Hand-over after the visit to the online gadget brand.

They want a foldable mini camera quadcopter for beginners, to go with the 2.4 GHz handset, USB charger and spare cell that they already sell. Their present drone comes back with blades and arms broken in the post or in a bag. This one must fold so that nothing fragile stands out, and nothing flat that presses on it may switch it on. Their service desk must be able to change an arm with a screwdriver, without soldering.

Targets:
- Folded, no more than 75 x 75 mm and 25 mm high.
- 40 g ready to fly.
- 0.11 hour of flight (6.6 minutes) at an average of 9.5 W from their 3.7 V cell. The cell is 300 mAh, 32 x 19 x 7 mm and 9 g, on a two-pin plug of 2.5 mm pitch. The user swaps it without tools.
- Lift of at least 1.3 times its weight at 3.7 V.
- Simple 640 x 480 video on a microSD card (15 x 11 x 1 mm) that the user can take out.
- Each arm folds under 1 N at its end. Open, it takes a finger's 8 N under the rotor, sideways against its end position, up or down.
- The power button takes 20 N.
- A blocked rotor must not burn anything.
- The pilot must see from a distance which end is the front.

It flies indoors and in a dry garden in calm air.

They plan 50,000 a year, and can pay 12 dollars ex works without handset, charger and cell.

We make it in our own injection-moulding shop. Our tools take three side slides at most. The line assembles by hand, with screwdrivers and glue, and has no plastic welding.

# The design

**What 25 mm and 40 g leave room for**

The cell is 7 mm thick and 9 g, so it fixes the middle. It lies flat at the bottom, with the flight board over it and the button on top. Arms and rotors must fold into a ring round that stack. Something must cover them above and below, or the parcel breaks them again.

So the body is two discs of 65 mm with a gap between. The lower shell and its deck end at 6.9 mm and the top shell starts at 20.4 mm, which leaves 13.5 mm. Each arm turns on a post at a corner of a 49.6 mm square. All four fold the same way round, like a pinwheel, so each lies along one side.

**A rotor that folds as well**

Hover power falls as the rotor grows, so I want the largest that folds. The arm is 37 mm from pivot to rotor. Its end reaches 43.9 mm, and the next arm's root starts at 49.6 - 5.4 = 44.2 mm, so it can hardly be longer. The blades reach about 32 mm from the rotor axis, which leaves about 1.2 mm to the sleeve round the pivot.

A rigid rotor of 64 mm would stick out of the 75 mm square or hit the next pivot, whichever way it is turned. So each blade hinges 5 mm from the axis. Spinning flings the blades straight; for folding they lie back along the arm. The clockwise rotors then have the wide side of their blades outward, so their arms fold to 139 degrees instead of 135. That brings the rotor 37 x sin 4° = 2.6 mm further in.

**Motors lying down**

A coreless motor of 6 x 14 mm has the power. Upright, it is taller than the gap before any rotor is added. I lay it along the arm and turn the drive with a 9-tooth pinion and a 22-tooth crown gear, 2.44 to 1.

The price decides for brushed motors: each needs one transistor, where a brushless motor needs a three-phase controller.

The parts add up to 17 g of body mouldings, 9 g of cell, 4 g of electronics, 4 x 2.8 g of arms, 4 x 1 g of rotors and 0.5 g of screws, or 45.7 g. Each rotor therefore carries 0.112 N. I estimate 12,000 rpm and 0.64 mN m for that. The motor gives 0.63 mN m per ampere:
- Straight on the rotor it would draw 1.0 A and turn 1.4 W into heat in its 1.4 ohm winding.
- Through the gear, with losses, it draws about 0.52 A and makes 0.4 W.

With the rotor at 14,400 rpm the motor needs 2.3 V against its own voltage and 1.0 V for its winding. Cell and leads lose about 0.35 V, so that is the limit at 3.7 V. Lift goes with speed squared: (14.4/12)² = 1.44 times the weight.

The rotor shaft is 1.17 mm stainless steel in two oiled bronze bushes, one in each arm half. The pinion is nylon and the crown acetal, a pair that wears less than acetal on itself. For a dry garden I leave the housing unsealed and greased.

**An arm that clicks, and stops hard**

A friction washer would wear loose, and has no set positions. Instead, a tongue of the deck pushes a ridge into notches under the arm's root. At an estimated 5 N/mm it presses with 1.25 N in a notch and 3.5 N between notches. With 50 degree flanks, 14 degrees of friction angle and 4.7 mm of radius, that is 3.5 x tan 64° x 4.7 = 34 mN m. The root's own rubbing brings it to about 40. In the notch it holds about 14 mN m, against 3.3 from a blocked rotor. The tongue also lifts the root against the top shell's sleeve, which takes up the end play.

A finger's 8 N at 37 mm must not land on the tongue. A heel on the root meets a fin of the lower shell at about 6.4 mm, with 8 x 37 / 6.4 = 46 N. The fin is 1.6 mm wide and 4.8 mm deep: 46 x 2.15 / 6.1 mm³ = 16 MPa, or about 32 at its sharp foot; ABS yields at about 40.

**Mouldings for 50,000 a year**

Everything plastic is injection moulded:
- Shells, deck, door and button are ABS with walls of about 1 mm.
- Arm halves are nylon with 0.7 mm walls, for toughness in a crash.
- Hubs are acetal, which takes up hardly any water and so keeps its balance.
- Blades are polypropylene. One tool for each hand serves both colours.

All four arms are the same two mouldings, which saves tools. Only the motor's hand and the blades differ.

The lower shell has holes on three sides, for camera and front lamps, rear lamps, and card. That uses all three slides. With no welding, the arm halves close on the motor with three screws, and four screws from below hold the body.

**Power, leads and lamps**

The motors draw about 1.9 A from the cell in hover and the electronics 0.2 A: 2.1 x 3.7 = 7.8 W. All four rotors blocked would draw 10.8 A at most. The battery connector bears 15 A for 10 s, and the controller reads a shunt and switches the motors off long before that.

Each motor's two leads run inside the arm, go down beside the post and loop in the lower shell. They come up through a slot in the corner of the tower round the flight board. These ways are open from above, so the leads drop in and end in plugs. White lamps mark the front and red ones the rear, and the front blades are orange, the rear ones black.

**Assembly and changing an arm**

Arms are built first, complete with rotors. Camera, lamps and recorder board go into the lower shell, then comes the deck with its flight board, then the arms, plugs, button and top shell. The cell goes in last, behind a door with two tabs and a latch.

To change an arm, take out four screws, lift the top shell, pull one plug and lift the arm off its post.

**Check against the brief**

- Folded size: met in plan with the blades laid back, under 72 x 72 mm over them. That counts about 3° of play in the arms that fold to 139°. The height isn't shown: it is drawn at 25 mm, with no margin, so the top shell's four rings must come down by the tolerances.
- Nothing fragile standing out: missed. The discs cover the rotors above and below, but hubs and blades stand up to about 3 mm out of their edge. A slip-on frame, open above and below, must go round the folded drone and bear on the body's four corners, not on the blades: with 1 mm walls it measures 72 + 2 x 1 = 74 mm, and whether they are stiff enough is to be tested. It comes off for flight, so it adds no flying weight, but it costs one more moulding. Its seats on the four corners, and what keeps it from slipping off in the post or in a bag, have still to be worked out.
- Mass: missed, about 46 g for 40. Gears, hinges and covering discs cost that weight, and I keep them because they answer the returns. For 40 g, 45.7 - 40 = 5.7 g would have to go, as much as a third of the body mouldings, and I see no cheap way to that.
- Flight time: to be tested. 1.11 Wh at 9.5 W is 7.0 minutes with the cell run flat, so 6.6 leaves little reserve. Hover is reckoned at 7.8 W.
- Lift: reckoned at 1.44 times the 46 g at 3.7 V; to be tested.
- Folding force: 40 mN m at 43.9 mm is 0.9 N; close, to be tested. Clamped at its end, the tongue would have about 11 N/mm, not 5, so the give of the deck round it must be worked out first.
- 8 N on the arm: the fin is good for it sideways. The post, the nylon arm, and the load up and down are to be tested.
- Button: sunk 0.1 mm under the ridge round it, to keep flat things off. Tolerances and the shell's give can use that up, so they must be added up and the button sunk to suit. A rest stands right under the switch, but the switch itself at 20 N is to be tested.
- Blocked rotor: to be tested. Its winding takes 2.6² x 1.4 = 9.5 W, so the limits of the shut-off must be settled beforehand.
- Cell: met, it changes without tools. Card and video: to be tested.
- Handset: to be tested with the receiver. Charger: the cell comes out for it.
- Telling the front from a distance: to be tested.
- Arm change without soldering: met.
- 12 dollars: not costed, which must be done before we order tools. Brushed motors, one arm for all corners and shared blade tools serve it.

Two weak spots remain. The blades must be laid back before an arm is folded, and nothing enforces that or holds them there. The unsealed gear housing can draw in hair and grit. Before release the frame must be shaped to keep the blades from swinging out without pressing on them, the arm marked to say that they go first, and a seal tried on the housing.

To the buyer: the model that follows doesn't have the slip-on frame yet, and we can't release the drone without it. Would you accept about 46 g instead of 40? We need your answer before we order tools, since a lighter drone would mean a new body.

design.py (build123d, millimetres) builds the pieces and their assembly, and ends with product, the parts list, where each made piece names the folder of its shop programs. Its other words: bodies: what moves as one, the first standing still; joins: how the copies of a body hold; joints: a tree, each at 0 in the pose drawn; holds_by: the pair that keeps a setting, or hand, or load; stops: copies that meet at the end of a range; couples: gears, screws, belts and cables; followers: pushed along until they touch; cables: drawn only; order: each copy with the way it comes from, and how far; show: about six seconds of the product at work; limbs: a latch, tab or flap that bends as part of its piece; yearly: how many are made in a year; spec: the ratings, loads, sizes and flows of such a product; turn: leaves its place by turning; drives: what moves each axis; tools: tool points with their payload; balances: it walks, flies, swims or balances; tolerances: datums, sizes and fits that matter, by piece. Part 1 of 2:

FILE: design.py
"""Folding pocket camera quadcopter: two discs, four arms that swing in between them, four geared rotors with hinged blades."""
import functools
import math

from build123d import *


# Layout. The nose is +y. Arms are numbered anticlockwise from the front right, and all fold anticlockwise.
DISC_R, HEIGHT = 32.5, 25
PIVOT_SQUARE, ARM_LENGTH = 49.6, 37
FOLDS = (135, 139, 135, 139)  # the clockwise rotors' blades lie with their wide side out, so their arms swing further in
PIVOT_R = PIVOT_SQUARE / math.sqrt(2)
ARM_ANGLES = (45, 135, 225, 315)
CLOCKWISE = (False, True, False, True)
HUB_ANGLES = (87, 92, -87, -86)
BLADE_ANGLES = ((1, -2), (-2, 1), (3, -1), (-2, 0))  # each blade to its hub
WALL, DRAFT = 0.9, 0.6  # ABS mouldings
SEAM_Z, ARM_Z, RIM_Z = 6, 11.1, 20.4  # heights of the lower shell's rim, the motor axis and the top shell's rim
DECK_Z = SEAM_Z + WALL

# Top shell. Outlines are (x, y, width of the rounded flank); a flank is a Bezier curve in shares of that width and of the height.
ROUND_FLANK = ((0, 0), (0.03, 0.62), (0.3, 0.96), (1, 1))
LOBE_FLANK = ((0, 0), (0.02, 0.85), (0.02, 0.72), (1, 1))
TOP_WALL, RIM_ROUND, DOME_R, COVE_AT, COVE_R = 1, 1.3, 38, (23.6, 22.6), 3.2  # the disc's section: rim, dome, and the cove that rises to the inner circle
CIRCLE_Z, CROWN_Z, RIDGE_Z = 23.4, 23.7, 24.6
CEILING_Z = RIDGE_Z - TOP_WALL
RIDGE_NOSE, RIDGE_NOTCH, RIDGE_TAIL = (0, 24.4, 1.3), (8.7, -21.2, 2.4), (0, -22.8, 2.8)
RIDGE_SIDE = ((2.4, 24.2, 1.3), (4.2, 23.3, 1.4), (5, 21, 1.8), (5.5, 18.2, 2), (6.6, 12, 2.2), (8.4, 5, 2.3), (10.9, -1.1, 2.3),
              (14.5, -6.1, 2.3), (19.2, -9.7, 2.3), (24, -12.5, 2.3), (28.7, -15.8, 2.3), (31.8, -20.2, 2.1), (32.7, -24.6, 2),
              (31.4, -29.1, 2), (28, -32, 2), (23.4, -32.9, 2.1), (18.6, -32, 2.3), (14.4, -29.4, 2.4), (11.2, -25.6, 2.4))
LOBE_TIP, LOBE_SIDE, LOBE_CORNER, LOBE_BACK = 7.2, ((6.5, 3), (5, 5.2), (1.5, 8), (-3.7, 9.7)), (-7, 10), 12.7  # from the pivot, along its arm
LOBE_CREST_R = 5.1
FRONT_RING, REAR_RING = (5.45, 3.6, 3.45), (5.65, 4.3, 3.25)  # radii: outside, mouth and floor of the recess
PIN_HOLES, PIN_HOLE_D = ((-16.4, 10.7), (16.4, 10.7), (0, -17.3)), 0.5
BUTTON_AT, BUTTON_D, BUTTON_RIM, BUTTON_DISH = (0, -6.3), 7.3, 0.7, 0.3
BUTTON_TOP = RIDGE_Z - 0.1  # sunk, so that nothing flat can press it
BUTTON_TRAVEL, BUTTON_PLAY, BUTTON_PEG, BUTTON_GRIP = 0.25, 0.2, (0, -4.55), 1.8  # the switch's stroke, the flange's gap to the shell, the peg that clocks it, its seat on the plunger

# Pivots: a hollow post of the lower shell enters a sleeve of the top shell. Angles count from the open arm
POST_D, POST_Z, POST_BOSS_D, BODY_SCREW = 5.4, 19.6, 3.1, (1.4, 4)
SLEEVE_D, SLEEVE_BORE, ROOT_PLAY = 7.3, 5.4, 0.15
SLEEVE_RIB_ANGLES, SLEEVE_RIB_R, SLEEVE_RIB_T = (240, 290), 5.3, 1.1  # they widen the root's seat on the detent's side
STOP_ANGLE, STOP_RADII, STOP_L, STOP_Z = -63, (5.6, 7.2), 4.8, 9.1  # the fin of the lower shell that the open arm's heel meets
LEAD_ANGLE, LEAD_R, TRACK_R, TRACK_ANGLES = 45, 3.6, 4.8, (33, 200)  # where the leads leave the root, and their track in the deck
DETENT_R, DETENT_ANGLE, DETENT_L, DETENT_FLANK, DETENT_CREST = 4.7, 225, 1.6, 50, 0.3  # the ridge on the deck's tongue
DETENT_LIFT, DETENT_PRELOAD = 0.45, 0.25  # the tongue is bent by the preload in a notch, and by the lift more between them
TONGUE_X, TONGUE_W, TONGUE_T, TONGUE_SLOT, FRAME_W, FRAME_Z = (3.7, 12.6), (3, 4.2), 1.3, 0.8, 1, 4.5  # tip and root; the frame stiffens its root
GUSSETS = ((10, 7.5, SEAM_Z), (-80, 6.3, SEAM_Z), (200, 7.2, FRAME_Z))  # angle, reach and height

# Lower shell, deck and door
LOW_LOBES = ((7.2, ((6.5, 3), (5, 5.2), (1.5, 7.8)), 9.4), (7.9, ((7.2, 3.3), (5.5, 5.9), (1.6, 8.7)), 10.2))  # front, rear: tip, side, half width at the disc
DISH_FLANK = 2.6
CELL = (19, 32, 7)
BAY_W, BAY_L, BAY_H, CELL_PAD = 20, 33, 8, (12, 22, 1.2)
HATCH_REAR, HATCH_FRONT, LEDGE, DOOR_GAP, DOOR_T = -23.1, 20, 0.6, 0.15, 1.1
LEDGE_Z = DOOR_T + DOOR_GAP
TAB_X, TAB_W, TAB_L, NAIL_NOTCH = 8, 2.4, 1.3, (5, 1.3)
LATCH_W, LATCH_H, LATCH_T, LATCH_FOOT, LATCH_TRAVEL, BARB = 9, 7.8, 1, 14, 1, 0.6
LATCH_ROOM = (LATCH_W / 2 + 0.6, HATCH_FRONT + 0.7, LATCH_H + 0.2)  # half width, front and roof of the room for the latch
ROOF_TOP = 2 * WALL + BAY_H
TOWER_W, TOWER_CORNER, FOLD_RIB_X = 28, 3.5, (-2.9, -1.9)
SLIT_W, CORNER_SLOT, CORNER_W, PLUG_WAY = 1.2, (16.7, 19.6), 2.2, (18.6, 25.8, 3.7)  # ways for the leads, measured from the middle along a diagonal
WAY_X, WAY = -11.95, (1.9, 5.6)  # the way for the battery socket's leads
EYE_Z, SEAT_Y, SEAT_W, LAMP_X, LAMP_D, LENS_D, CAMERA_W, CAMERA_L = 3.4, 27.2, 19, 6.6, 3, 3.6, 5, 3
LENS_L, LEG_PITCH = 4.6, 2.54
TAIL_W, TAIL_T = 2.2, 0.15  # the camera's two-layer flex tail is cut to its path, and lies flat on the floor
SOCKET, SOCKET_AT, PLUG, PLUG_DEPTH, PLUG_PITCH = (7, 5.4, 4.2), (-3, -20.3, DOOR_T), (7, 4.2, 3), 4, 2.5  # the battery's two-pin connector
FORK_AT, FORK_SLOT, FORK_Z = (-13.5, -8), 1.3, (1.3, 4.1)  # under the deck; it holds the socket's leads
FLOOR_VENT_X, DECK_VENT_X, DECK_VENT_Y, VENT_ROW_PITCH = 18.5, 22.5, 25.8, 2.8
FLOOR_VENT, DECK_VENT, DOOR_VENT, ROOF_WINDOW = (11, 1.7), (13, 1.7), (14, 1.3), (10, 9)  # they cool cell and recorder, and save weight; the cell's pad closes the window
CARD_SLOT, CARD_FLARE, CARD_GUIDE_X = (12, 1.35), 5, 28.4  # for a microSD card, 15 x 11 x 1, and the board's play on its screws; the guide ends at the socket's mouth
SCALLOP_X, SCALLOP_W = 29.4, (11.5, 8)  # room for a nail under the card's ridge: wide at the floor and at the card

# Boards
BOARD_T, BOARD_HOLE_D, BOARD_SCREW = 0.8, 1.6, (1.2, 3)
FLIGHT_W, FLIGHT_CORNER, FLIGHT_Z, FLIGHT_HOLES = 25.4, 4.4, 13, ((-6.6, -10.6), (6.6, 10.6))
FLIGHT_TOP, REST_D, FLIGHT_RESTS, LEDGE_X = FLIGHT_Z + BOARD_T, 1.8, (BUTTON_AT, (6.6, -10.6), (-6.6, 10.6)), 11.8
RECORDER, RECORDER_CORNER, RECORDER_AT, RECORDER_HOLES = (15.4, 23), 2, (21.5, 0, 3.3), ((4.9, -9), (4.9, 9))
CARD_Z = RECORDER_AT[2] - 0.75
SWITCH, SWITCH_H, PLUNGER_D = (4.5, 4.5, 3), 7, 2.5
BAROMETER_AT, FOAM, FOAM_CORNER = (0.6, 8), (6, 6, 3), 0.8
PIN_PITCH, HEADER, HEADER_WALL, HEADER_FLOOR, PLUG_H, PIN_ROW = 1.25, (3, 3.2, 4.2), 0.4, 1.2, 4, -0.45  # Molex PicoBlade 53047 and 51021; the length is that beyond the pins
HEADER_X, HEADER_Y = 10.9, 6.1
MOTOR_HEADERS = [(x * HEADER_X, y * HEADER_Y, -90 * x) for x, y in ((1, 1), (-1, 1), (-1, -1), (1, -1))]  # x, y and angle on the flight board
RECORDER_HEADER, LAMP_HEADER = (HEADER_X, 0, -90), (0, -11.15, 180)
BATTERY_PAD_X, BATTERY_PADS, AERIAL_PAD = -11.1, (1.6, -1.6), (-8.6, 11.3)  # holes in the flight board
RECORDER_PADS, RECORDER_PAD_Y, FLEX_AT = (-6, -4.5, -3), -10.2, (-3, 9.2)  # on the recorder board: the leads' holes, and the socket for the camera's tail

# Arm: x runs from the pivot to the rotor, z = 0 is the motor's axis and the joint of the two halves.
ARM_WALL, MOTOR_D, MOTOR_L, MOTOR_FRONT, MOTOR_SHAFT = 0.7, 6, 14, 30, (0.8, 4.2)  # the seat of a 6 x 14 coreless motor
TUBE_R, SEAT_R = MOTOR_D / 2 + ARM_WALL, MOTOR_D / 2 - 0.04
SEAT_BAND = (-0.08, 0)  # the seat's diameter is held on the tight side, so that it still grips the motor when the nylon is damp and warm
ROOT_R, ROOT_BORE, ROOT_LOW, ROOT_ROOM = 5.4, 5.5, ARM_Z - DECK_Z - ROOT_PLAY, 2.7  # the detent's tongue holds the root up against its sleeve
NOSE_X = (29.9, 32.4)  # where the tube narrows into the pinion's cover
FLANGE_W, FLANGE_T, FLARE = 7.8, 0.9, ((24, 3.9), (29, 4.2), (32, 4.8), (35, 5.3))
HOUSING_R, COVER_R, HOUSING_TOP, HOUSING_LOW = 5.7, 2.65, 2.7, 4
LUG_Y, SCREW_LUG_X, SCREW_LUG_D, SCREW_LUG_H, SCREW_SEAT, ARM_SCREW = 4.3, 12.2, 2.2, 3.1, 1, (1, 3)
PIN_LUG_X, PIN_LUG_D, PIN_LUG_H, PIN_D, TIP_LUG_X, TIP_LUG_H, TIP_BOSS_D = 22.5, 1.8, 1.1, 0.8, 42.8, 2.1, 3.3
ARM_SCREWS = ((SCREW_LUG_X, -LUG_Y), (SCREW_LUG_X, LUG_Y), (TIP_LUG_X, 0))
WINDOW_X, WINDOW, VENT_X, VENT, VENT_PITCH = (18.2, 28.1), (1.5, 5.8), 9.6, (2.8, 0.9), 1.9
SILL_Z = 1.7  # the flat sills at the windows' ends
CROSS_X, CROSS_SPREAD, CROSS_SLOT = 23.1, (4.4, 3), (2, 0.5)
ARROW_X, ARROW = 14.2, ((-0.5, -0.9), (0.5, -0.9), (0.5, 0.6), (1.15, 0.6), (0, 2.4), (-1.15, 0.6), (-0.5, 0.6))

# Right-angle gear, 22 : 9. The crown's heights are those in flight, when lift holds it at its pitch depth
MODULE, PINION_TEETH, CROWN_TEETH, PRESSURE, SHIFT, BACKLASH = 0.3, 9, 22, 20, 0.2, 0.14
RATIO = CROWN_TEETH / PINION_TEETH
PINION_TIP, PINION_ROOT, PINION_L, PINION_COLLAR, PINION_BORE = 1.68, 1.02, 1.6, 1.4, 0.75
CROWN_RADII, CROWN_TIP_Z, CROWN_ROOT_Z, CROWN_WEB, CROWN_HUB_D = (3.15, 3.4, 3.65, 3.9), -1.14, -1.82, 0.8, 2.9
CROWN_CHAMFERS = (0.18, 0.08)  # at the teeth's inner and outer tips
END_FLOAT, CROWN_DROP = 0.16, 0.1  # the crown's play between the bushes, and how far under its pitch depth it rests on the lower one
CROWN_BORE, CROWN_BORE_BAND = 1.19, (-0.06, 0.01)  # held closer than the other moulded holes, so that it always grips the knurl
SHAFT_D, SHAFT_PLAY, KNURL_D, KNURL_Z, FLAT_Y, FLAT_Z = 1.2, 0.03, 1.25, (-2.1, 0.9), 0.47, 3.35
NOTCH_Y, NOTCH_Z = 0.15, (3.68, 4.48)  # the lock screw's point bears in this notch of the flat
BUSH_D, BUSH_L, BUSH_FLANGE, BUSH_SEAT = 2.5, 0.9, (3.2, 0.3), 2.41
FLOOR_Z, ROOF_Z = -3.1, 2  # where the bushes' flanges bear in the gear housing
SUMP_Z, SUMP_WALL = FLOOR_Z - 0.15, 0.65  # the floor round the lower bush's seat, which clears the pip of the crown's gate

# Rotor: z as for the arm
HINGE_X, HUB_L, HUB_W, HUB_LOW, HUB_PLATE_Z, HUB_T = 5, 15.5, 6.5, ROOF_Z + BUSH_L + 0.15, 4.8, 0.7
LOCK_Z, LOCK_SCREW, LOCK_HEAD = 4.2, (1, 3.5), (2.2, 0.6)
COLLAR_D, BOSS_D, STOP_D, LOCK_BOSS_D, BLADE_SCREW = 3.6, 2.4, 3.8, 2.2, (1.2, 3.5)
WEIGHT_R, WEIGHT_Y, WEIGHT_KNEE, WEIGHT_SLOPE = 5.8, -0.8, 4.9, 0.42  # the counterweight to the lock screw, which slopes up to clear the arm
BLADE_T, BLADE_PLAY, EYE_R = 0.8, 0.1, 2.9
BLADE_Z = HUB_PLATE_Z + HUB_T + BLADE_PLAY + BLADE_T / 2
CAP_Z = BLADE_Z + BLADE_T / 2 + BLADE_PLAY
CAP_RIDGE, CAP_RIDGE_H, CAP_POCKET, CAP_BORE_D, CAP_HOLE_D = (13.8, 4), 0.5, (6.8, 2.7), 2.6, 1
BLADE_LEAD, BLADE_TIP, BLADE_CORNER, BLADE_KINK, BLADE_NECK = ((3, -3.2), (21.6, -2.2)), (25.7, -0.4), (27, 4), (7.1, 6.1), (0.8, 2.8)
BLADE_FLAT, BLADE_BLEND, BLADE_PITCH, BLADE_CAMBER = 4.4, 6, 44, 0.5  # flat eye, its blend into the twist, mm a turn
BLADE_TIP_T, BLADE_STEP = 0.75, 1.25  # the least wall that fills, and the spacing of the sections
AEROFOIL = ((-0.15, 0.4), (-0.05, 0.4), (0, 0.5), (0.05, 0.86), (0.14, 1), (0.45, 1), (0.72, 1), (0.88, 0.86), (1, 0.5), (1.15, 0.35))  # shares of chord and thickness
BLADE_RANGE = (-101, 99)  # toward the leading and the trailing edge

UP = (Align.CENTER, Align.CENTER, Align.MIN)
ARMS = [Rot(0, 0, angle) * Pos(PIVOT_R, 0, ARM_Z) for angle in ARM_ANGLES]
PIVOTS = [Rot(0, 0, angle) * Pos(PIVOT_R, 0, 0) for angle in ARM_ANGLES]
ROTOR_AXES = [arm * Pos(ARM_LENGTH, 0, 0) for arm in ARMS]
HUBS = [axis * Rot(0, 0, angle) for axis, angle in zip(ROTOR_AXES, HUB_ANGLES)]
HINGES = [[hub * Rot(0, 0, 180 * k) * Pos(HINGE_X, 0, 0) * Rot(0, 0, angle) for k, angle in enumerate(pair)] for hub, pair in zip(HUBS, BLADE_ANGLES)]


def polar(radius, angle):
    return radius * math.cos(math.radians(angle)), radius * math.sin(math.radians(angle))


def level(z):
    return Plane.XY.offset(z)


def pilot(screw):
    """The hole in which a self-tapping screw cuts its thread."""
    return round(0.8 * screw[0], 1)


def mound(runs, z0, z1, flank, wall=0.0, centre=None):
    """A body with a flat top at z1 and rounded flanks, on an outline at z0. Each run of (x, y, flank width) is a curve up to the next run.
    With wall: the room inside it, open at z0. With centre: the flanks rise toward that point."""
    rows = [row for run in runs for row in run]
    foot = [Vector(x, y) for x, y, _ in rows]
    spans = []
    for before, point, after, row in zip(foot[-1:] + foot[:-1], foot, foot[1:] + foot[:1], rows):
        a, b = (Vector(-step.Y, step.X).normalized() for step in (point - before, after - point))
        inward = (a + b) / (1 + a.dot(b))
        spans.append((point + inward * wall, point + ((Vector(centre) - point).normalized() if centre else inward) * row[2]))
    rise = math.copysign(1, z1 - z0)
    low, high = z0 - rise * 0.2 * bool(wall), z1 - rise * wall
    width, height = sum(row[2] for row in rows) / len(rows), abs(z1 - z0)
    guide = Edge.make_bezier(*[(across * width, up * height) for across, up in flank])
    sections = []
    for k in range(11):
        across, up = (guide @ (k / 10)).X / width, (guide @ (k / 10)).Y / height
        points = [start + (crest - start) * across + Vector(0, 0, low + (high - low) * up) for start, crest in spans]
        edges, first = [], 0
        for run in runs:
            spots = [i % len(rows) for i in range(first, first + len(run) + 1)]
            steps = [(foot[i] - foot[j]).length for i, j in zip(spots, spots[1:])]
            curve = [points[i] for i in spots]
            edges.append(Edge.make_three_point_arc(*curve) if len(curve) == 3 else Edge.make_spline(curve, parameters=[sum(steps[:i]) for i in range(len(spots))]))
            first += len(run)
        sections.append(Wire(edges))
    return Solid.make_loft(sections)


# ---------------------------------------------------------------- body

@functools.cache
def top_form(wall=0.0):
    """The top shell's outer form: disc, raised circle, Y-shaped ridge and the two front lobes. With wall: the room under it."""
    left = [(-x, y, w) for x, y, w in RIDGE_SIDE]
    ridge = [[RIDGE_NOTCH, *RIDGE_SIDE[::-1], RIDGE_NOSE, *left], [(-RIDGE_NOTCH[0], *RIDGE_NOTCH[1:]), RIDGE_TAIL]]
    outer = [(LOBE_CORNER[0], -LOBE_CORNER[1]), *[(u, -v) for u, v in LOBE_SIDE[::-1]], (LOBE_TIP, 0), *LOBE_SIDE]
    lobe = [[(u, v, math.hypot(u, v) - LOBE_CREST_R) for u, v in run] for run in (outer, [LOBE_CORNER, (-LOBE_BACK, 0)])]
    low = RIM_Z - 0.2 * bool(wall)
    (cove_r, cove_z), rim_r = COVE_AT, DISC_R - wall
    drop = DOME_R - wall - math.sqrt((DOME_R - wall) ** 2 - (rim_r - cove_r) ** 2)
    circle_r = cove_r - math.sqrt((COVE_R + wall) ** 2 - (COVE_R + wall - CIRCLE_Z + cove_z) ** 2)
    with BuildPart() as form:
        with BuildSketch(Plane.XZ) as section:
            with BuildLine():
                dome = TangentArc((cove_r, cove_z - wall), (rim_r - 0.03, cove_z - wall - drop), tangent=(1, 0))
                cove = TangentArc(dome @ 0, (circle_r, CIRCLE_Z - wall), tangent=(-1, 0))
                TangentArc((0, CROWN_Z - wall), cove @ 1, tangent=(1, 0))
                Polyline((0, CROWN_Z - wall), (0, low), (rim_r, low), dome @ 1)
            make_face()
            fillet(section.vertices().sort_by_distance(dome @ 1)[0], RIM_ROUND - wall)
        revolve(axis=Axis.Z)
        add(mound(ridge, RIM_Z, RIDGE_Z, ROUND_FLANK, wall))
        with Locations(*PIVOTS[:2]):
            add(mound(lobe, RIM_Z, RIDGE_Z, LOBE_FLANK, wall, centre=(0, 0)))
    return form.part


def tower_wall(z0, z1, thickness):
    """The wall round the flight board, of this thickness at z0 and thicker toward z1."""
    with BuildPart() as wall:
        with BuildSketch(level(z0)):
            RectangleRounded(TOWER_W, TOWER_W, TOWER_CORNER)
        extrude(amount=z1 - z0, taper=-DRAFT)
        with BuildSketch(level(z0)):
            RectangleRounded(TOWER_W - 2 * thickness, TOWER_W - 2 * thickness, TOWER_CORNER - thickness)
        extrude(amount=z1 - z0, taper=DRAFT, mode=Mode.SUBTRACT)
    return wall.part


def boss(d, z0, z1):
    """A round boss, d across at its free end z0, with draft toward its root z1."""
    root = d + 2 * abs(z1 - z0) * math.tan(math.radians(DRAFT))
    ends = (d / 2, root / 2) if z1 > z0 else (root / 2, d / 2)
    return Solid.make_cone(*ends, abs(z1 - z0), level(min(z0, z1)))


def make_top_shell():
    sleeve_z, ceiling = ARM_Z + TUBE_R, CEILING_Z
    with BuildPart() as shell:
        add(top_form())
        for places, (outside, mouth, floor) in ((PIVOTS[:2], FRONT_RING), (PIVOTS[2:], REAR_RING)):
            with BuildSketch(Plane.XZ, mode=Mode.PRIVATE) as section:
                Polygon((floor - 0.1, RIDGE_Z - 0.5), (outside + 0.1, RIDGE_Z - 0.5), (outside - 0.1, HEIGHT), (mouth, HEIGHT), (floor + 0.05, RIDGE_Z + 0.2),
                        (floor, RIDGE_Z - 0.05), align=None)
                fillet(section.vertices().group_by(Axis.Y)[-1], 0.2)
            ring = revolve(section.sketch, axis=Axis.Z, mode=Mode.PRIVATE)
            with Locations(*places):
                add(ring)
        add(top_form(TOP_WALL), mode=Mode.SUBTRACT)
        # Rib that bears on the deck's tower
        add(tower_wall(RIM_Z, RIDGE_Z, TOP_WALL) & top_form(TOP_WALL / 2))
        # Sleeves and screw bosses for the four posts
        with BuildSketch(Plane.XZ, mode=Mode.PRIVATE) as section:
            Polygon((SLEEVE_BORE / 2 + 0.12, sleeve_z), (SLEEVE_D / 2 - 0.3, sleeve_z), (SLEEVE_D / 2, sleeve_z + 0.3), (SLEEVE_D / 2 + 0.14, ceiling + 0.2),
                    (pilot(BODY_SCREW) / 2, ceiling + 0.2), (pilot(BODY_SCREW) / 2, POST_Z), (POST_BOSS_D / 2, POST_Z), (POST_BOSS_D / 2 + 0.05, ceiling - 0.2),
                    (SLEEVE_BORE / 2 - 0.09, ceiling - 0.2), (SLEEVE_BORE / 2, sleeve_z + 0.3), align=None)
        sleeve = revolve(section.sketch, axis=Axis.Z, mode=Mode.PRIVATE)
        with Locations(*PIVOTS):
            add(sleeve)
        # Two ribs of each sleeve bear on the arm's root over the detent, so that its tongue can't roll the rotor out of plumb
        rib = block(SLEEVE_BORE / 2 + 0.4, SLEEVE_RIB_R, -SLEEVE_RIB_T / 2, SLEEVE_RIB_T / 2, ceiling + 0.2, sleeve_z)
        with Locations(*[pivot * Rot(0, 0, angle) for pivot in PIVOTS for angle in SLEEVE_RIB_ANGLES]):
            add(rib)
        # A peg keeps the button from turning
        with Locations(Pos(*BUTTON_AT) * Pos(*BUTTON_PEG)):
            add(turned([(0, ceiling - 1.6), (0.25, ceiling - 1.6), (0.5, ceiling - 1.2), (0.52, ceiling + 0.2), (0, ceiling + 0.2)]))
        with BuildSketch(level(RIM_Z + 2)):
            with Locations(BUTTON_AT):
                Circle(BUTTON_D / 2 + 0.2)
            with Locations(*PIN_HOLES):
                Circle(PIN_HOLE_D / 2)
        extrude(amount=HEIGHT - RIM_Z, mode=Mode.SUBTRACT)
    return shell.part


def make_power_button():
    flange, seat, floor = CEILING_Z - BUTTON_PLAY, FLIGHT_TOP + SWITCH_H, BUTTON_TOP - BUTTON_DISH
    r, bore, foot, under = BUTTON_D / 2, PLUNGER_D / 2 - 0.04, seat - BUTTON_GRIP, floor - TOP_WALL
    with BuildPart() as button:
        # A dished cap with a flange; its hollow stem is pressed on the switch's plunger
        with BuildSketch(Plane.XZ):
            with BuildLine():
                rim = TangentArc((r - BUTTON_RIM, BUTTON_TOP), (r, BUTTON_TOP - 0.5), tangent=(1, 0))
                dish = TangentArc((0, floor), rim @ 0, tangent=(1, 0))
                Polyline(rim @ 1, (r, flange), (r + 0.8, flange), (r + 0.8, flange - WALL), (r - 0.5, flange - WALL), (r - 0.7, under), (bore + 1.15, under), (bore + 1.1, foot),
                         (bore + 0.25, foot), (bore - 0.25, foot + 0.6), (bore - 0.29, under), (0, under), dish @ 0)
            make_face()
        revolve(axis=Axis.Z)
        # The plunger crushes the six flats of its seat into their corners
        with BuildSketch(level(foot)):
            RegularPolygon(bore, 6, major_radius=False)
        extrude(amount=BUTTON_GRIP, mode=Mode.SUBTRACT)
        with Locations((*BUTTON_PEG, seat)):
            Cylinder(0.7, HEIGHT - seat, align=UP, mode=Mode.SUBTRACT)
        # The sunk ring and bar that the finger finds
        with BuildSketch(level(floor - 0.15)):
            Circle(2.1)
            Circle(1.65, mode=Mode.SUBTRACT)
            with Locations((0, 1.5)):
                Rectangle(1.6, 2, mode=Mode.SUBTRACT)
            with Locations((0, 1.1)):
                Rectangle(0.45, 2.2)
        extrude(amount=1, mode=Mode.SUBTRACT)
    return button.part


def low_outline(flank):
    """The outline of the lower shell and the deck: the disc with its four lobes."""
    runs = []
    for k, (place, angle) in enumerate(zip(PIVOTS, ARM_ANGLES)):
        tip, side, half = LOW_LOBES[k // 2]
        root = math.sqrt(DISC_R ** 2 - half ** 2) - PIVOT_R
        lobe = [(root, -half), *[(u, -v) for u, v in side[::-1]], (tip, 0), *side, (root, half)]
        *points, corner = [(place * Pos(u, v)).position for u, v in lobe]
        runs += [[(p.X, p.Y, flank) for p in points], [(corner.X, corner.Y, flank), (*polar(DISC_R, angle + 45), flank)]]
    return runs


@functools.cache
def dish_form(wall=0.0):
    return mound(low_outline(DISH_FLANK), SEAM_Z, 0, ROUND_FLANK, wall)


def block(x0, x1, y0, y1, z0, z1):
    """A rib or a room with draft, of these sizes at z0 and narrower at z1."""
    with BuildPart() as part:
        with BuildSketch(level(z0)):
            with Locations(((x0 + x1) / 2, (y0 + y1) / 2)):
                Rectangle(abs(x1 - x0), abs(y1 - y0))
        extrude(amount=z1 - z0, taper=DRAFT)
    return part.part


def post_bore():
    """The way up the inside of a post, for its screw."""
    return Solid.make_cone(POST_D / 2 - WALL, POST_D / 2 - WALL - 0.2, POST_Z - WALL)


def side_holes():
    """What the three side cores form: the front's lens and lamp holes, the rear's lamp holes, and the card slot."""
    def hole(x, d, way):
        return Solid.make_cone(d / 2, d / 2 + 0.25, 25, Plane((x, way * (SEAT_Y + 1.3), EYE_Z), z_dir=(0, way, 0)))
    front = [hole(0, LENS_D + 0.1, 1), *[hole(x, LAMP_D + 0.06, 1) for x in (-LAMP_X, LAMP_X)]]
    rear = [hole(x, LAMP_D + 0.06, -1) for x in (-LAMP_X, LAMP_X)]
    with BuildPart() as slot:
        with BuildSketch(Plane.YZ.offset(CARD_GUIDE_X - 0.2)):
            with Locations((0, CARD_Z)):
                Rectangle(*CARD_SLOT)
        extrude(amount=25, taper=-CARD_FLARE)
        with BuildSketch(Plane.YZ.offset(SCALLOP_X)):
            floor, card = (width / 2 for width in SCALLOP_W)
            Polygon((-floor, -0.5), (floor, -0.5), (floor, 0), (card, CARD_Z - 0.4), (-card, CARD_Z - 0.4), (-floor, 0), align=None)
        extrude(amount=22, taper=-DRAFT)
    return front, rear, [slot.part]


def make_lower_shell():
    half, top = BAY_W / 2, SEAM_Z
    with BuildPart() as shell:
        add(dish_form())
        add(dish_form(WALL), mode=Mode.SUBTRACT)
        # Battery bay: a ledge for the door, and walls up to the deck
        add(block(-half - LEDGE - WALL, half + LEDGE + WALL, HATCH_REAR - LEDGE - WALL, HATCH_FRONT + LEDGE + WALL, WALL / 2, LEDGE_Z + WALL))
        add(block(-half - 1, half + 1, HATCH_REAR - 1, HATCH_FRONT + 1, WALL, top))
        add(block(-half - 0.05, half + 0.05, HATCH_REAR - 0.05, HATCH_FRONT + 0.05, top, WALL / 2), mode=Mode.SUBTRACT)
        with BuildSketch():
            with Locations((0, (HATCH_FRONT + HATCH_REAR) / 2)):
                RectangleRounded(BAY_W + 2 * LEDGE, HATCH_FRONT - HATCH_REAR + 2 * LEDGE, 0.8)
            with Locations((0, HATCH_FRONT + LEDGE)):
                RectangleRounded(NAIL_NOTCH[0], 2 * NAIL_NOTCH[1], 1)
        extrude(amount=LEDGE_Z, mode=Mode.SUBTRACT)
        # Stops for the cell's ends; the rear one shields it from the socket
        for x0, x1, way in ((-half - 0.5, 0.5, -1), (-half - 0.5, -5.5, 1), (5.5, half + 0.5, 1)):
            add(block(x0, x1, way * BAY_L / 2, way * (BAY_L / 2 + 1), LEDGE_Z, top))
        # Gaps for the door's latch and tabs
        add(block(-LATCH_ROOM[0], LATCH_ROOM[0], HATCH_FRONT - 1, HATCH_FRONT + 3, top, WALL), mode=Mode.SUBTRACT)
        with GridLocations(2 * TAB_X, 0, 2, 1):
            add(block(-TAB_W / 2 - 0.6, TAB_W / 2 + 0.6, HATCH_REAR - 3, HATCH_REAR + 1, top, WALL), mode=Mode.SUBTRACT)
        # The socket's leads leave by a notch
        add(block(-half - 3, -half + 1, SOCKET_AT[1] - 2.3, SOCKET_AT[1] + 2.3, top, LEDGE_Z + WALL + 0.3), mode=Mode.SUBTRACT)
        # Seats for the camera and the lamps
        for way, seats in ((1, ((0, LENS_D), (-LAMP_X, LAMP_D), (LAMP_X, LAMP_D))), (-1, ((-LAMP_X, LAMP_D), (LAMP_X, LAMP_D)))):
            for side in (1, -1):
                add(block(side * SEAT_W / 2, side * (-1 if way > 0 else 2 * LAMP_X - SEAT_W / 2), way * SEAT_Y, way * (SEAT_Y + 1), WALL / 2, top - 0.8))
            with BuildSketch(Plane.XZ.offset(-way * (SEAT_Y + 0.5))):
                for x, d in seats:
                    with Locations((x, EYE_Z + 2)):
                        SlotCenterToCenter(4, d + 0.06, rotation=90)
            extrude(amount=0.6, both=True, mode=Mode.SUBTRACT)
        for way in (1, -1):
            add(block(way * (CAMERA_W / 2 + 0.05), way * (CAMERA_W / 2 + 0.05 + WALL), SEAT_Y - CAMERA_L, SEAT_Y + 0.5, WALL / 2, EYE_Z))
        # Sill, cheeks and lintel that guide the card from the wall to its socket
        cheek, board_edge = CARD_SLOT[0] / 2 + 0.3 + WALL, RECORDER_AT[0] + RECORDER[0] / 2
        guide = block(CARD_GUIDE_X, DISC_R, -cheek, cheek, 0, RECORDER_AT[2] - 0.15) + block(board_edge + 0.2, DISC_R, -cheek + 0.1, cheek - 0.1, CARD_Z, CARD_Z + 0.9 + WALL)
        add(guide & dish_form(WALL / 2))
        # Beside each post a fin stops the open arm; gussets tie post, fin and wall together, and carry the deck
        fin = Rot(0, 0, STOP_ANGLE) * block(*STOP_RADII, -STOP_L, 0.045, top - 0.3, STOP_Z)
        webs = [Rot(0, 0, STOP_ANGLE) * block(STOP_RADII[0] - 0.1, STOP_RADII[1] + 0.6, -STOP_L - 0.1, 0.15, 0, top),
                *[Rot(0, 0, angle) * block(2, reach, -0.5, 0.5, 0, z) for angle, reach, z in GUSSETS]]
        for pivot in PIVOTS:
            add([pivot * fin, *[pivot * web & dish_form(WALL / 2) & Box(100, 100, top, align=UP, mode=Mode.PRIVATE) for web in webs]])
        with Locations(*PIVOTS):
            add(turned([(0, WALL / 2), (POST_D / 2 + 0.5, WALL / 2), (POST_D / 2 + 0.5, WALL), (POST_D / 2, WALL), (POST_D / 2 - 0.2, POST_Z - 0.3),
                        (POST_D / 2 - 0.5, POST_Z), (0, POST_Z)], 0, [(3, 0.4)]))
            add(post_bore(), mode=Mode.SUBTRACT)
            Cylinder(BODY_SCREW[0] / 2 + 0.1, POST_Z, align=UP, mode=Mode.SUBTRACT)
        # Vents on both sides of the bay
        with BuildSketch():
            with GridLocations(2 * FLOOR_VENT_X, VENT_ROW_PITCH, 2, 7):
                SlotOverall(*FLOOR_VENT)
        extrude(amount=WALL, mode=Mode.SUBTRACT)
        # Bosses for the recorder board
        x, y, z = RECORDER_AT
        with Locations(*[(x + u, y + v) for u, v in RECORDER_HOLES]):
            add(boss(POST_BOSS_D, z, WALL / 2))
            with Locations((0, 0, 0.5)):
                Cylinder(pilot(BOARD_SCREW) / 2, z, align=UP, mode=Mode.SUBTRACT)
        for holes in side_holes():
            add(holes, mode=Mode.SUBTRACT)
    return shell.part


def deck_bay(wall=0.0):
    """The upper part of the battery bay, and the blister for the door's latch: their room, or with wall their outside."""
    half, front, roof = LATCH_ROOM
    with BuildPart() as bay:
        add(block(-BAY_W / 2 - wall, BAY_W / 2 + wall, -BAY_L / 2 - wall, BAY_L / 2 + wall, SEAM_Z, WALL + BAY_H + wall))
        add(block(-half - wall, half + wall, 0, front + wall, SEAM_Z, roof + wall))
    return bay.part


def tongue_edge(x, beyond=0.0):
    """Half the width of the detent's tongue, at x from the pivot."""
    (tip, root), (narrow, wide) = TONGUE_X, TONGUE_W
    return (narrow + (wide - narrow) * (x - tip) / (root - tip)) / 2 + beyond


def ridge(top, crest, x0, x1):
    """The detent's ridge, or its notch, along x and with its crest at z = top."""
    foot = crest / 2 + 1 / math.tan(math.radians(DETENT_FLANK))
    with BuildPart() as part:
        with BuildSketch(Plane.YZ.offset(x0)):
            Polygon((-foot, top - 1), (foot, top - 1), (crest / 2, top), (-crest / 2, top), align=None)
        extrude(amount=x1 - x0)
    return part.part


def make_deck():
    tongues, diagonals = [pivot * Rot(0, 0, DETENT_ANGLE) for pivot in PIVOTS], [Rot(0, 0, angle) for angle in ARM_ANGLES]
    (tip, root), gully = TONGUE_X, (BAY_W / 2 + WALL / 2, TOWER_W / 2 - WALL / 2)
    with BuildPart() as deck:
        add(mound(low_outline(0.5), SEAM_Z, DECK_Z, ROUND_FLANK))
        add(tower_wall(RIM_Z, DECK_Z - 0.2, WALL))
        add(deck_bay(WALL))
        # The flight board lies on two bosses, a ledge under each motor socket, and three rests; the one under the switch stands on a rib
        with Locations(*FLIGHT_HOLES):
            add(boss(POST_BOSS_D, FLIGHT_Z, ROOF_TOP - 0.2))
            with Locations((0, 0, ROOF_TOP)):
                Cylinder(pilot(BOARD_SCREW) / 2, FLIGHT_Z, align=UP, mode=Mode.SUBTRACT)
        with Locations(*FLIGHT_RESTS):
            add(boss(REST_D, FLIGHT_Z, ROOF_TOP - 0.2))
        add(block(-gully[0], gully[0], BUTTON_AT[1] - WALL / 2, BUTTON_AT[1] + WALL / 2, ROOF_TOP - 0.2, ROOF_TOP + 1.4))
        for x, y, _ in MOTOR_HEADERS:
            side = math.copysign(1, x)
            add(block(side * gully[0], side * gully[1], y - 0.55, y + 0.55, DECK_Z - 0.2, ROOF_TOP - 0.2))
            add(block(side * LEDGE_X, side * gully[1], y - 0.5, y + 0.5, ROOF_TOP - 0.4, FLIGHT_Z))
        # Ribs from the tower stop the folded arms at their gear housings
        for pivot, fold in zip(PIVOTS, FOLDS):
            tower = (PIVOT_SQUARE - TOWER_W + WALL) / 2 - (ARM_LENGTH + FOLD_RIB_X[0]) * math.sin(math.radians(fold - FOLDS[0]))
            with Locations(pivot * Rot(0, 0, fold) * Pos(ARM_LENGTH, 0)):
                add(block(*FOLD_RIB_X, math.sqrt(HOUSING_R ** 2 - FOLD_RIB_X[1] ** 2) - 0.04, tower, DECK_Z - 0.2, ARM_Z - 0.3))
        add(deck_bay(), mode=Mode.SUBTRACT)
        with BuildSketch(level(ROOF_TOP)):
            RectangleRounded(*ROOF_WINDOW, 1)
        extrude(amount=-2 * WALL, mode=Mode.SUBTRACT)
        # The socket's leads are glued into a fork, which takes their pull off the board
        with Locations(FORK_AT):
            add(block(-FORK_SLOT / 2 - 1.1, FORK_SLOT / 2 + 1.1, -0.55, 0.55, SEAM_Z + 0.2, FORK_Z[0]))
            add(block(-FORK_SLOT / 2 - 0.03, FORK_SLOT / 2 + 0.03, -1, 1, 0, FORK_Z[1]), mode=Mode.SUBTRACT)
        # The depth of each detent's tongue, and the frame along its inner side and across its root
        with BuildSketch(level(SEAM_Z)):
            with Locations(*tongues):
                Polygon(*[(x, way * tongue_edge(x, 0.2)) for x, way in ((tip, -1), (root + 0.2, -1), (root + 0.2, 1), (tip, 1))], align=None)
        extrude(amount=WALL - TONGUE_T)
        with BuildSketch(level(SEAM_Z)):
            with Locations(*tongues):
                start, back, outer = DETENT_R + 0.8, root + FRAME_W, tongue_edge(root, TONGUE_SLOT + FRAME_W)
                Polygon((start, -tongue_edge(start, TONGUE_SLOT + FRAME_W)), (back, -outer), (back, outer), (root, outer), (root, -tongue_edge(root, TONGUE_SLOT)),
                        (start, -tongue_edge(start, TONGUE_SLOT)), align=None)
        extrude(amount=FRAME_Z - SEAM_Z)
        with BuildSketch(level(DECK_Z)):
            with Locations((WAY_X, 0)):
                RectangleRounded(*WAY, 0.6)
            with GridLocations(2 * DECK_VENT_X, VENT_ROW_PITCH, 2, 7):
                SlotOverall(*DECK_VENT)
            with GridLocations(0, 2 * DECK_VENT_Y, 1, 2):
                with GridLocations(0, VENT_ROW_PITCH, 1, 3):
                    SlotOverall(*DECK_VENT)
            with Locations(*PIVOTS):
                Circle(ROOT_BORE / 2)
                # The motor's leads drop from above into their track, and through a slit that runs to the tower's corner
                add(sector(TRACK_R, *TRACK_ANGLES))
                Rectangle(PIVOT_R - CORNER_SLOT[1] + 0.5, SLIT_W, align=(Align.MAX, Align.CENTER))
            with Locations(*[pivot * Rot(0, 0, STOP_ANGLE) * Pos(STOP_RADII[0] - 0.15, 0.2) for pivot in PIVOTS]):
                Rectangle(5, STOP_L + 0.35, align=(Align.MIN, Align.MAX))
            # The plugs of the lamps and the recorder come up through a window at the rear right
            with Locations(diagonals[3] * Pos(PLUG_WAY[0], 0)):
                RectangleRounded(PLUG_WAY[1] - PLUG_WAY[0], PLUG_WAY[2], 0.5, align=(Align.MIN, Align.CENTER))
            # Two slots free each tongue
            with Locations(*tongues):
                Rectangle(tip, 2 * tongue_edge(tip, TONGUE_SLOT / 2), align=(Align.MIN, Align.CENTER))
                for way in (1, -1):
                    ends = [(x, way * tongue_edge(x, TONGUE_SLOT / 2 - 0.02)) for x in (1, root - TONGUE_SLOT / 2 - 0.05)]
                    SlotArc(Edge.make_line(*ends), TONGUE_SLOT - 0.04)
        extrude(amount=FRAME_Z - DECK_Z, mode=Mode.SUBTRACT)
        # The tower's corners are slotted from the top
        with Locations(*diagonals):
            add(block(*CORNER_SLOT, -CORNER_W / 2 - 0.15, CORNER_W / 2 + 0.15, RIM_Z, SEAM_Z), mode=Mode.SUBTRACT)
        # The detents' ridges are drawn as moulded, into the arms that press them down
        with Locations(*tongues):
            add(ridge(DECK_Z + ROOT_PLAY + DETENT_LIFT + DETENT_PRELOAD, DETENT_CREST, DETENT_R - DETENT_L / 2, DETENT_R + DETENT_L / 2))
    return deck.part


def sector(radius, start, end):
    with BuildSketch() as face:
        with BuildLine():
            arc = CenterArc((0, 0), radius, start, end - start)
            Polyline(arc @ 1, (0, 0), arc @ 0)
        make_face()
    return face.sketch


def latch_legs():
    """y of the latch's root leg and of its free leg's outer face."""
    return BAY_L / 2 + 0.1, HATCH_FRONT + LEDGE - 2 * DOOR_GAP


def make_battery_door():
    rear, front = HATCH_REAR - LEDGE + DOOR_GAP, HATCH_FRONT + LEDGE - DOOR_GAP
    (root, face), barb, lean = latch_legs(), HATCH_FRONT + LEDGE + BARB, 0.25
    with BuildPart() as door:
        with BuildSketch():
            with Locations((0, (front + rear) / 2)):
                RectangleRounded(BAY_W + 2 * (LEDGE - DOOR_GAP), front - rear, 0.7)
            for y, width in ((root + LATCH_T, LATCH_W), (face - LATCH_T - LATCH_TRAVEL, LATCH_FOOT)):
                with Locations((0, y)):
                    Rectangle(width + 2, 5, align=(Align.CENTER, Align.MIN), mode=Mode.SUBTRACT)
            # The latch's foot meets the plate before the spring is bent too far
            with Locations((0, face - LATCH_T / 2)):
                Rectangle(LATCH_FOOT, LATCH_T)
            with GridLocations(0, VENT_ROW_PITCH, 1, 10):
                SlotOverall(*DOOR_VENT, mode=Mode.SUBTRACT)
        extrude(amount=DOOR_T)
        with BuildSketch(level(WALL)):
            with Locations((0, rear + 0.2)):
                with GridLocations(2 * TAB_X, 0, 2, 1):
                    RectangleRounded(TAB_W, 2 * (TAB_L + 0.2), 0.4)
        extrude(amount=DOOR_T)
        # The latch is a hairpin spring; its barb has a lead-in of 25 degrees
        with BuildSketch(Plane.YZ) as hairpin:
            Polygon((root, 0), (root + LATCH_T, 0), (root + LATCH_T, DOOR_T), (root + LATCH_T + 0.08, LATCH_H - LATCH_T), (face - LATCH_T - lean, LATCH_H - LATCH_T),
                    (face - LATCH_T, DOOR_T), (face - LATCH_T, 0), (face, 0), (face, WALL), (barb, WALL), (barb, WALL + 0.3), (face - 0.05, WALL + 2.3),
                    (face - lean, LATCH_H), (root + 0.08, LATCH_H), (root, DOOR_T), align=None)
            inner, outer = hairpin.vertices().group_by(Axis.Y)[-2:]
            fillet([*inner, *outer], 0.5)
        latch = extrude(amount=LATCH_W, both=True, mode=Mode.PRIVATE)
        with BuildSketch(Plane.XZ):
            Polygon((-LATCH_W / 2, 0), (LATCH_W / 2, 0), (LATCH_W / 2, DOOR_T), (LATCH_W / 2 - 0.08, LATCH_H), (-LATCH_W / 2 + 0.08, LATCH_H), (-LATCH_W / 2, DOOR_T), align=None)
        add(latch & extrude(amount=-DISC_R, mode=Mode.PRIVATE))
    return door.part


def make_cell_pad():
    with BuildPart() as pad:
        with BuildSketch():
            RectangleRounded(*CELL_PAD[:2], FOAM_CORNER)
        extrude(amount=CELL_PAD[2])
    return pad.part


# ---------------------------------------------------------------- arm

def barrel(r, x0, x1, r1=None):
    """A round body along the arm."""
    plane = Plane.YZ.offset(x0)
    return Solid.make_cone(r, r1, x1 - x0, plane) if r1 else Solid.make_cylinder(r, x1 - x0, plane)


def turned(profile, x=0.0, rounds=()):
    """An upright round body at x from its (radius, z) corners; rounds: (number of the corner, radius)."""
    with BuildPart() as part:
        with BuildSketch(Plane.XZ) as section:
            Polygon(*[(x + r, z) for r, z in profile], align=None)
            for k, radius in rounds:
                fillet(section.vertices().sort_by_distance((x + profile[k][0], profile[k][1], 0))[0], radius)
        revolve(axis=Axis((x, 0, 0), (0, 0, 1)))
    return part.part


def heel(z, wall=0.0):
    """The shoulder between root and tube that meets the fin when the arm is open; with wall, its room"""
    with BuildPart() as part:
        with BuildSketch():
            add(sector(STOP_RADII[1] - wall, STOP_ANGLE + 14 * wall, -20))
        extrude(amount=abs(z), dir=(0, 0, math.copysign(1, z)), taper=DRAFT)
    return part.part


@functools.cache
def arm_room(side):
    """The room in an arm half (1 upper, -1 lower): root, lead way, motor seat and gear housing."""
    rear = MOTOR_FRONT - MOTOR_L
    inside = HOUSING_R - ARM_WALL
    with BuildPart() as room:
        add(turned([(0, 0), (ROOT_R - ARM_WALL, 0), (ROOT_R - ARM_WALL - 0.06, side * ROOT_ROOM), (0, side * ROOT_ROOM)], 0, [(2, 0.25)]))
        add(heel(side * ROOT_ROOM, ARM_WALL + 0.1))
        add(barrel(SEAT_R - 0.35, 0, ROOT_R + 0.2))
        add(barrel(SEAT_R, ROOT_R + 0.1, rear - 0.2 - ARM_WALL))
        add(barrel(COVER_R - ARM_WALL, rear - 1, ARM_LENGTH - 2.3))
        add(barrel(SEAT_R, rear - 0.2, MOTOR_FRONT))
        add(barrel(SEAT_R - 0.55, MOTOR_FRONT, NOSE_X[1] - 0.8, COVER_R - ARM_WALL))
        if side > 0:
            add(turned([(0, 0), (inside, 0), (inside - 0.05, 0.7), (1.8, ROOF_Z - 0.1), (1.7, ROOF_Z), (0, ROOF_Z)], ARM_LENGTH))
        else:
            add(turned([(0, 0), (inside, 0), (inside - 0.06, SUMP_Z), (1.85, SUMP_Z), (1.7, FLOOR_Z), (0, FLOOR_Z)], ARM_LENGTH, [(2, 0.2)]))
        with Locations((TIP_LUG_X, 0)):
            add(boss(TIP_BOSS_D, 0, side * HOUSING_LOW), mode=Mode.SUBTRACT)
    return room.part

def arm_half(side):
    """What the two halves share."""
    root_z = TUBE_R if side > 0 else ROOT_LOW
    with BuildPart() as half:
        add(barrel(TUBE_R, 0, NOSE_X[0] if side > 0 else NOSE_X[1]))
        if side > 0:
            add(barrel(TUBE_R, *NOSE_X, COVER_R))
            add(barrel(COVER_R, NOSE_X[1], ARM_LENGTH))
        split(bisect_by=Plane.XY, keep=Keep.TOP if side > 0 else Keep.BOTTOM)
        add(turned([(0, 0), (ROOT_R, 0), (ROOT_R - 0.06, side * root_z), (0, side * root_z)], 0, [(2, 0.15)]))
        add(heel(side * (root_z - 0.15)))
        if side > 0:
            add(turned([(0, 0), (HOUSING_R, 0), (HOUSING_R - 0.05, 1.3), (2.4, HOUSING_TOP - 0.2), (2.2, HOUSING_TOP), (0, HOUSING_TOP)], ARM_LENGTH, [(2, 0.6)]))
        else:
            add(turned([(0, 0), (HOUSING_R, 0), (HOUSING_R - 0.07, SUMP_Z - SUMP_WALL), (2.3, SUMP_Z - SUMP_WALL), (2.1, -HOUSING_LOW), (0, -HOUSING_LOW)], ARM_LENGTH, [(2, 0.8)]))
        # The flange along the joint, which flares into the gear housing
        with BuildSketch():
            with BuildLine():
                flare = Spline(*FLARE, tangents=((1, 0), (1, 0.15)))
                Polyline(flare @ 0, (0, FLANGE_W / 2), (0, 0))
                Line(flare @ 1, (FLARE[-1][0], 0))
                mirror(about=Plane.XZ)
            make_face()
        extrude(amount=side * FLANGE_T, dir=(0, 0, 1))
        # Haunches between the tube and the gear housing
        for x, wide, high in ((27.5, 3.5, 1.4), (31, 4.3, 1.9), (34.6, 4.9, 1.5)):
            with BuildSketch(Plane.YZ.offset(x)):
                Ellipse(wide, high)
                split(bisect_by=Plane.XZ, keep=Keep.BOTTOM if side > 0 else Keep.TOP)
        loft()
        # Lugs: a pair for screws, a pair for pins, and one for the screw at the tip
        for x, length, across, angle, high in ((SCREW_LUG_X, 2 * LUG_Y, SCREW_LUG_D, 90, SCREW_SEAT), (PIN_LUG_X, 2 * LUG_Y, PIN_LUG_D, 90, PIN_LUG_H),
                                               (TIP_LUG_X - 0.5, 1, SCREW_LUG_D, 0, TIP_LUG_H if side > 0 else SCREW_SEAT)):
            with BuildSketch():
                with Locations((x, 0)):
                    SlotCenterToCenter(length, across, rotation=angle)
            extrude(amount=side * high)
        add(arm_room(side), mode=Mode.SUBTRACT)
        with BuildSketch():
            Circle(ROOT_BORE / 2)
            # The bush crushes the eight flats of its seat, so the wall round it is hardly stretched
            with Locations((ARM_LENGTH, 0)):
                RegularPolygon(BUSH_SEAT / 2, 8, major_radius=False)
            # Windows cool the motor; the lower half has only the outer one, where the arm is bent least
            with Locations(*[(x, 0) for x in (WINDOW_X if side > 0 else WINDOW_X[1:])]):
                Rectangle(*WINDOW)
        extrude(amount=side * 5, dir=(0, 0, 1), mode=Mode.SUBTRACT)
    return half.part


def make_upper_arm_half():
    with BuildPart() as half:
        add(arm_half(1))
        with Locations(*ARM_SCREWS[:2]):
            add(turned([(0, 0), (SCREW_LUG_D / 2, 0), (SCREW_LUG_D / 2, SCREW_SEAT), (SCREW_LUG_D / 2 - 0.05, SCREW_LUG_H), (0, SCREW_LUG_H)], 0, [(3, 0.2)]))
            Cylinder(pilot(ARM_SCREW) / 2, SCREW_LUG_H - 0.6, align=UP, mode=Mode.SUBTRACT)
        with BuildSketch(level(SILL_Z)):
            with Locations(*[(x, 0) for x in WINDOW_X]):
                Rectangle(WINDOW[0], FLANGE_W)
        extrude(amount=TUBE_R, mode=Mode.SUBTRACT)
        # The raised arrow that shows which way the arm folds
        with BuildSketch(level(TUBE_R + 0.15)):
            with Locations((ARROW_X, 0)):
                Polygon(*ARROW, align=None)
                with Locations((0, -1.2)):
                    Circle(0.6)
        arrow = extrude(amount=-1.5, mode=Mode.PRIVATE)
        add(arrow - barrel(TUBE_R - 0.2, 0, MOTOR_FRONT))
        with BuildSketch():
            with Locations((VENT_X, 0)):
                with GridLocations(0, VENT_PITCH, 1, 3):
                    SlotOverall(*VENT)
            for u in (-1, 1):
                for v in (-1, 1):
                    with Locations((CROSS_X + u * CROSS_SPREAD[0] / 2, v * CROSS_SPREAD[1] / 2)):
                        SlotOverall(*CROSS_SLOT, rotation=45 * u * v)
            with Locations((PIN_LUG_X, -LUG_Y), (PIN_LUG_X, LUG_Y)):
                Circle(PIN_D / 2)
            with Locations(ARM_SCREWS[2]):
                Circle(pilot(ARM_SCREW) / 2)
        extrude(amount=5, mode=Mode.SUBTRACT)
    return half.part


def make_lower_arm_half():
    with BuildPart() as half:
        add(arm_half(-1))
        with Locations((PIN_LUG_X, -LUG_Y), (PIN_LUG_X, LUG_Y)):
            Cylinder(PIN_D / 2 - 0.025, 0.9, align=UP)
        chamfer(half.edges().group_by(Axis.Z)[-1], 0.12)
        with Locations(*[(x, y, -5) for x, y in ARM_SCREWS]):
            Cylinder(ARM_SCREW[0] / 2 + 0.05, 5, align=UP, mode=Mode.SUBTRACT)
            Cone(1.09, 1.03, 5 - SCREW_SEAT, align=UP, mode=Mode.SUBTRACT)
        # The plug goes down through the bore, and its leads slip into a notch beside it
        with BuildSketch():
            with PolarLocations(LEAD_R - 0.5, 1, LEAD_ANGLE):
                RectangleRounded(2.2, 1.4, 0.45)
        extrude(amount=-5, mode=Mode.SUBTRACT)
        with Locations(*[Rot(0, 0, DETENT_ANGLE - angle) for angle in (-1, FOLDS[0] + 1, FOLDS[1] + 1)]):
            add(ridge(DETENT_LIFT + 0.06 - ROOT_LOW, DETENT_CREST - 0.1, DETENT_R - DETENT_L / 2 - 0.3, ROOT_R + 0.2), mode=Mode.SUBTRACT)
    return half.part


def pinion_half_angle(r):
    """Half the angle that a tooth of the pinion takes up at radius r."""
    pitch_r = MODULE * PINION_TEETH / 2
    base_r, alpha = pitch_r * math.cos(math.radians(PRESSURE)), math.radians(PRESSURE)
    here = math.acos(min(base_r / r, 1))
    thick = MODULE * (math.pi / 2 + 2 * SHIFT * math.tan(alpha)) - BACKLASH / 2
    return thick / (2 * pitch_r) + math.tan(alpha) - alpha - (math.tan(here) - here), here


def make_pinion():
    base_r = MODULE * PINION_TEETH / 2 * math.cos(math.radians(PRESSURE))
    flank = [(r, math.degrees(pinion_half_angle(r)[0])) for r in (base_r + (PINION_TIP - base_r) * (k / 4) ** 1.5 for k in range(5))]
    with BuildSketch() as tooth:
        with BuildLine():
            sides = [Spline(*[polar(r, way * angle) for r, angle in flank]) for way in (1, -1)]
            ThreePointArc(sides[0] @ 1, (PINION_TIP, 0), sides[1] @ 1)
            Polyline(sides[0] @ 0, polar(PINION_ROOT - 0.05, flank[0][1]), polar(PINION_ROOT - 0.05, -flank[0][1]), sides[1] @ 0)
        make_face()
    with BuildPart() as pinion:
        with BuildSketch():
            Circle(PINION_ROOT)
            with PolarLocations(0, PINION_TEETH):
                add(tooth.sketch)
        extrude(amount=PINION_L)
        with BuildSketch():
            Circle(PINION_TIP + 0.02)
        extrude(amount=-PINION_COLLAR)
        # The shaft crushes the six flats of the bore into its corners
        with BuildSketch(level(-PINION_COLLAR)):
            RegularPolygon(PINION_BORE / 2, 6, major_radius=False)
        extrude(amount=PINION_L + PINION_COLLAR, mode=Mode.SUBTRACT)
        with Locations((0, 0, -PINION_COLLAR)):
            Cone(0.6, 0.3, 0.3, align=UP, mode=Mode.SUBTRACT)
    return pinion.part


def make_crown_gear():
    low, high = FLOOR_Z + BUSH_FLANGE[1] + CROWN_DROP, ROOF_Z - BUSH_FLANGE[1] - END_FLOAT + CROWN_DROP
    rim, web, bore = CROWN_RADII[-1] + 0.05, CROWN_ROOT_Z - CROWN_WEB, CROWN_BORE / 2
    # At each radius a tooth is the rack that rolls on the pinion there
    with BuildPart() as tooth:
        for r in CROWN_RADII:
            half_angle, alpha = pinion_half_angle(r / RATIO)
            half = math.pi * r / CROWN_TEETH - half_angle * r / RATIO - BACKLASH / 2
            foot, tip = (half - (z + r / RATIO) * math.tan(alpha) for z in (CROWN_ROOT_Z, CROWN_TIP_Z))
            with BuildSketch(Plane.YZ.offset(r)):
                Polygon((-foot, CROWN_ROOT_Z), (foot, CROWN_ROOT_Z), (tip, CROWN_TIP_Z), (-tip, CROWN_TIP_Z), align=None)
        loft()
        with BuildSketch(Plane.XZ):
            for r, way, size in zip((CROWN_RADII[0], CROWN_RADII[-1]), (1, -1), CROWN_CHAMFERS):
                Polygon((r - way * 0.1, CROWN_TIP_Z - size - 0.1), (r + way * (size + 0.1), CROWN_TIP_Z + 0.1), (r - way * 0.1, CROWN_TIP_Z + 0.1), align=None)
        extrude(amount=1, both=True, mode=Mode.SUBTRACT)
    with BuildPart() as gear:
        add(turned([(bore + 0.15, low), (1.3, low), (1.6, web), (rim, web), (rim, CROWN_ROOT_Z), (CROWN_HUB_D / 2, CROWN_ROOT_Z), (CROWN_HUB_D / 2 - 0.06, high),
                    (bore + 0.15, high), (bore, high - 0.25), (bore, low + 0.25)], 0, [(5, 0.3)]))
        with PolarLocations(0, CROWN_TEETH, 180 / CROWN_TEETH):
            add(tooth.part)
    return gear.part


def shaft_profile(journal_d):
    low, high, r = 0.1 - HOUSING_LOW, CAP_Z - 0.3, journal_d / 2
    return [(0, low), (r - 0.12, low), (r, low + 0.2), (r, KNURL_Z[0] - 0.1), (KNURL_D / 2, KNURL_Z[0]), (KNURL_D / 2, KNURL_Z[1]), (r, KNURL_Z[1] + 0.1),
            (r, high - 0.2), (r - 0.12, high), (0, high)]


def make_rotor_shaft():
    with BuildPart() as shaft:
        with BuildSketch(Plane.XZ):
            Polygon(*shaft_profile(SHAFT_D - SHAFT_PLAY), align=None)
        revolve(axis=Axis.Z)
        # The flat drives the hub and its shoulder seats it; the notch keeps it on
        for y, (low, high) in ((FLAT_Y, (FLAT_Z, CAP_Z)), (NOTCH_Y, NOTCH_Z)):
            with Locations((0, y, low)):
                Box(SHAFT_D, SHAFT_D, high - low, align=(Align.CENTER, Align.MIN, Align.MIN), mode=Mode.SUBTRACT)
    return shaft.part


# ---------------------------------------------------------------- rotor

def lock_hole():
    """The lock screw's hole, from the bore's flat outward."""
    return Solid.make_cylinder(pilot(LOCK_SCREW) / 2, 20, Plane((0, FLAT_Y + SHAFT_PLAY / 2, LOCK_Z), z_dir=(0, 1, 0)))
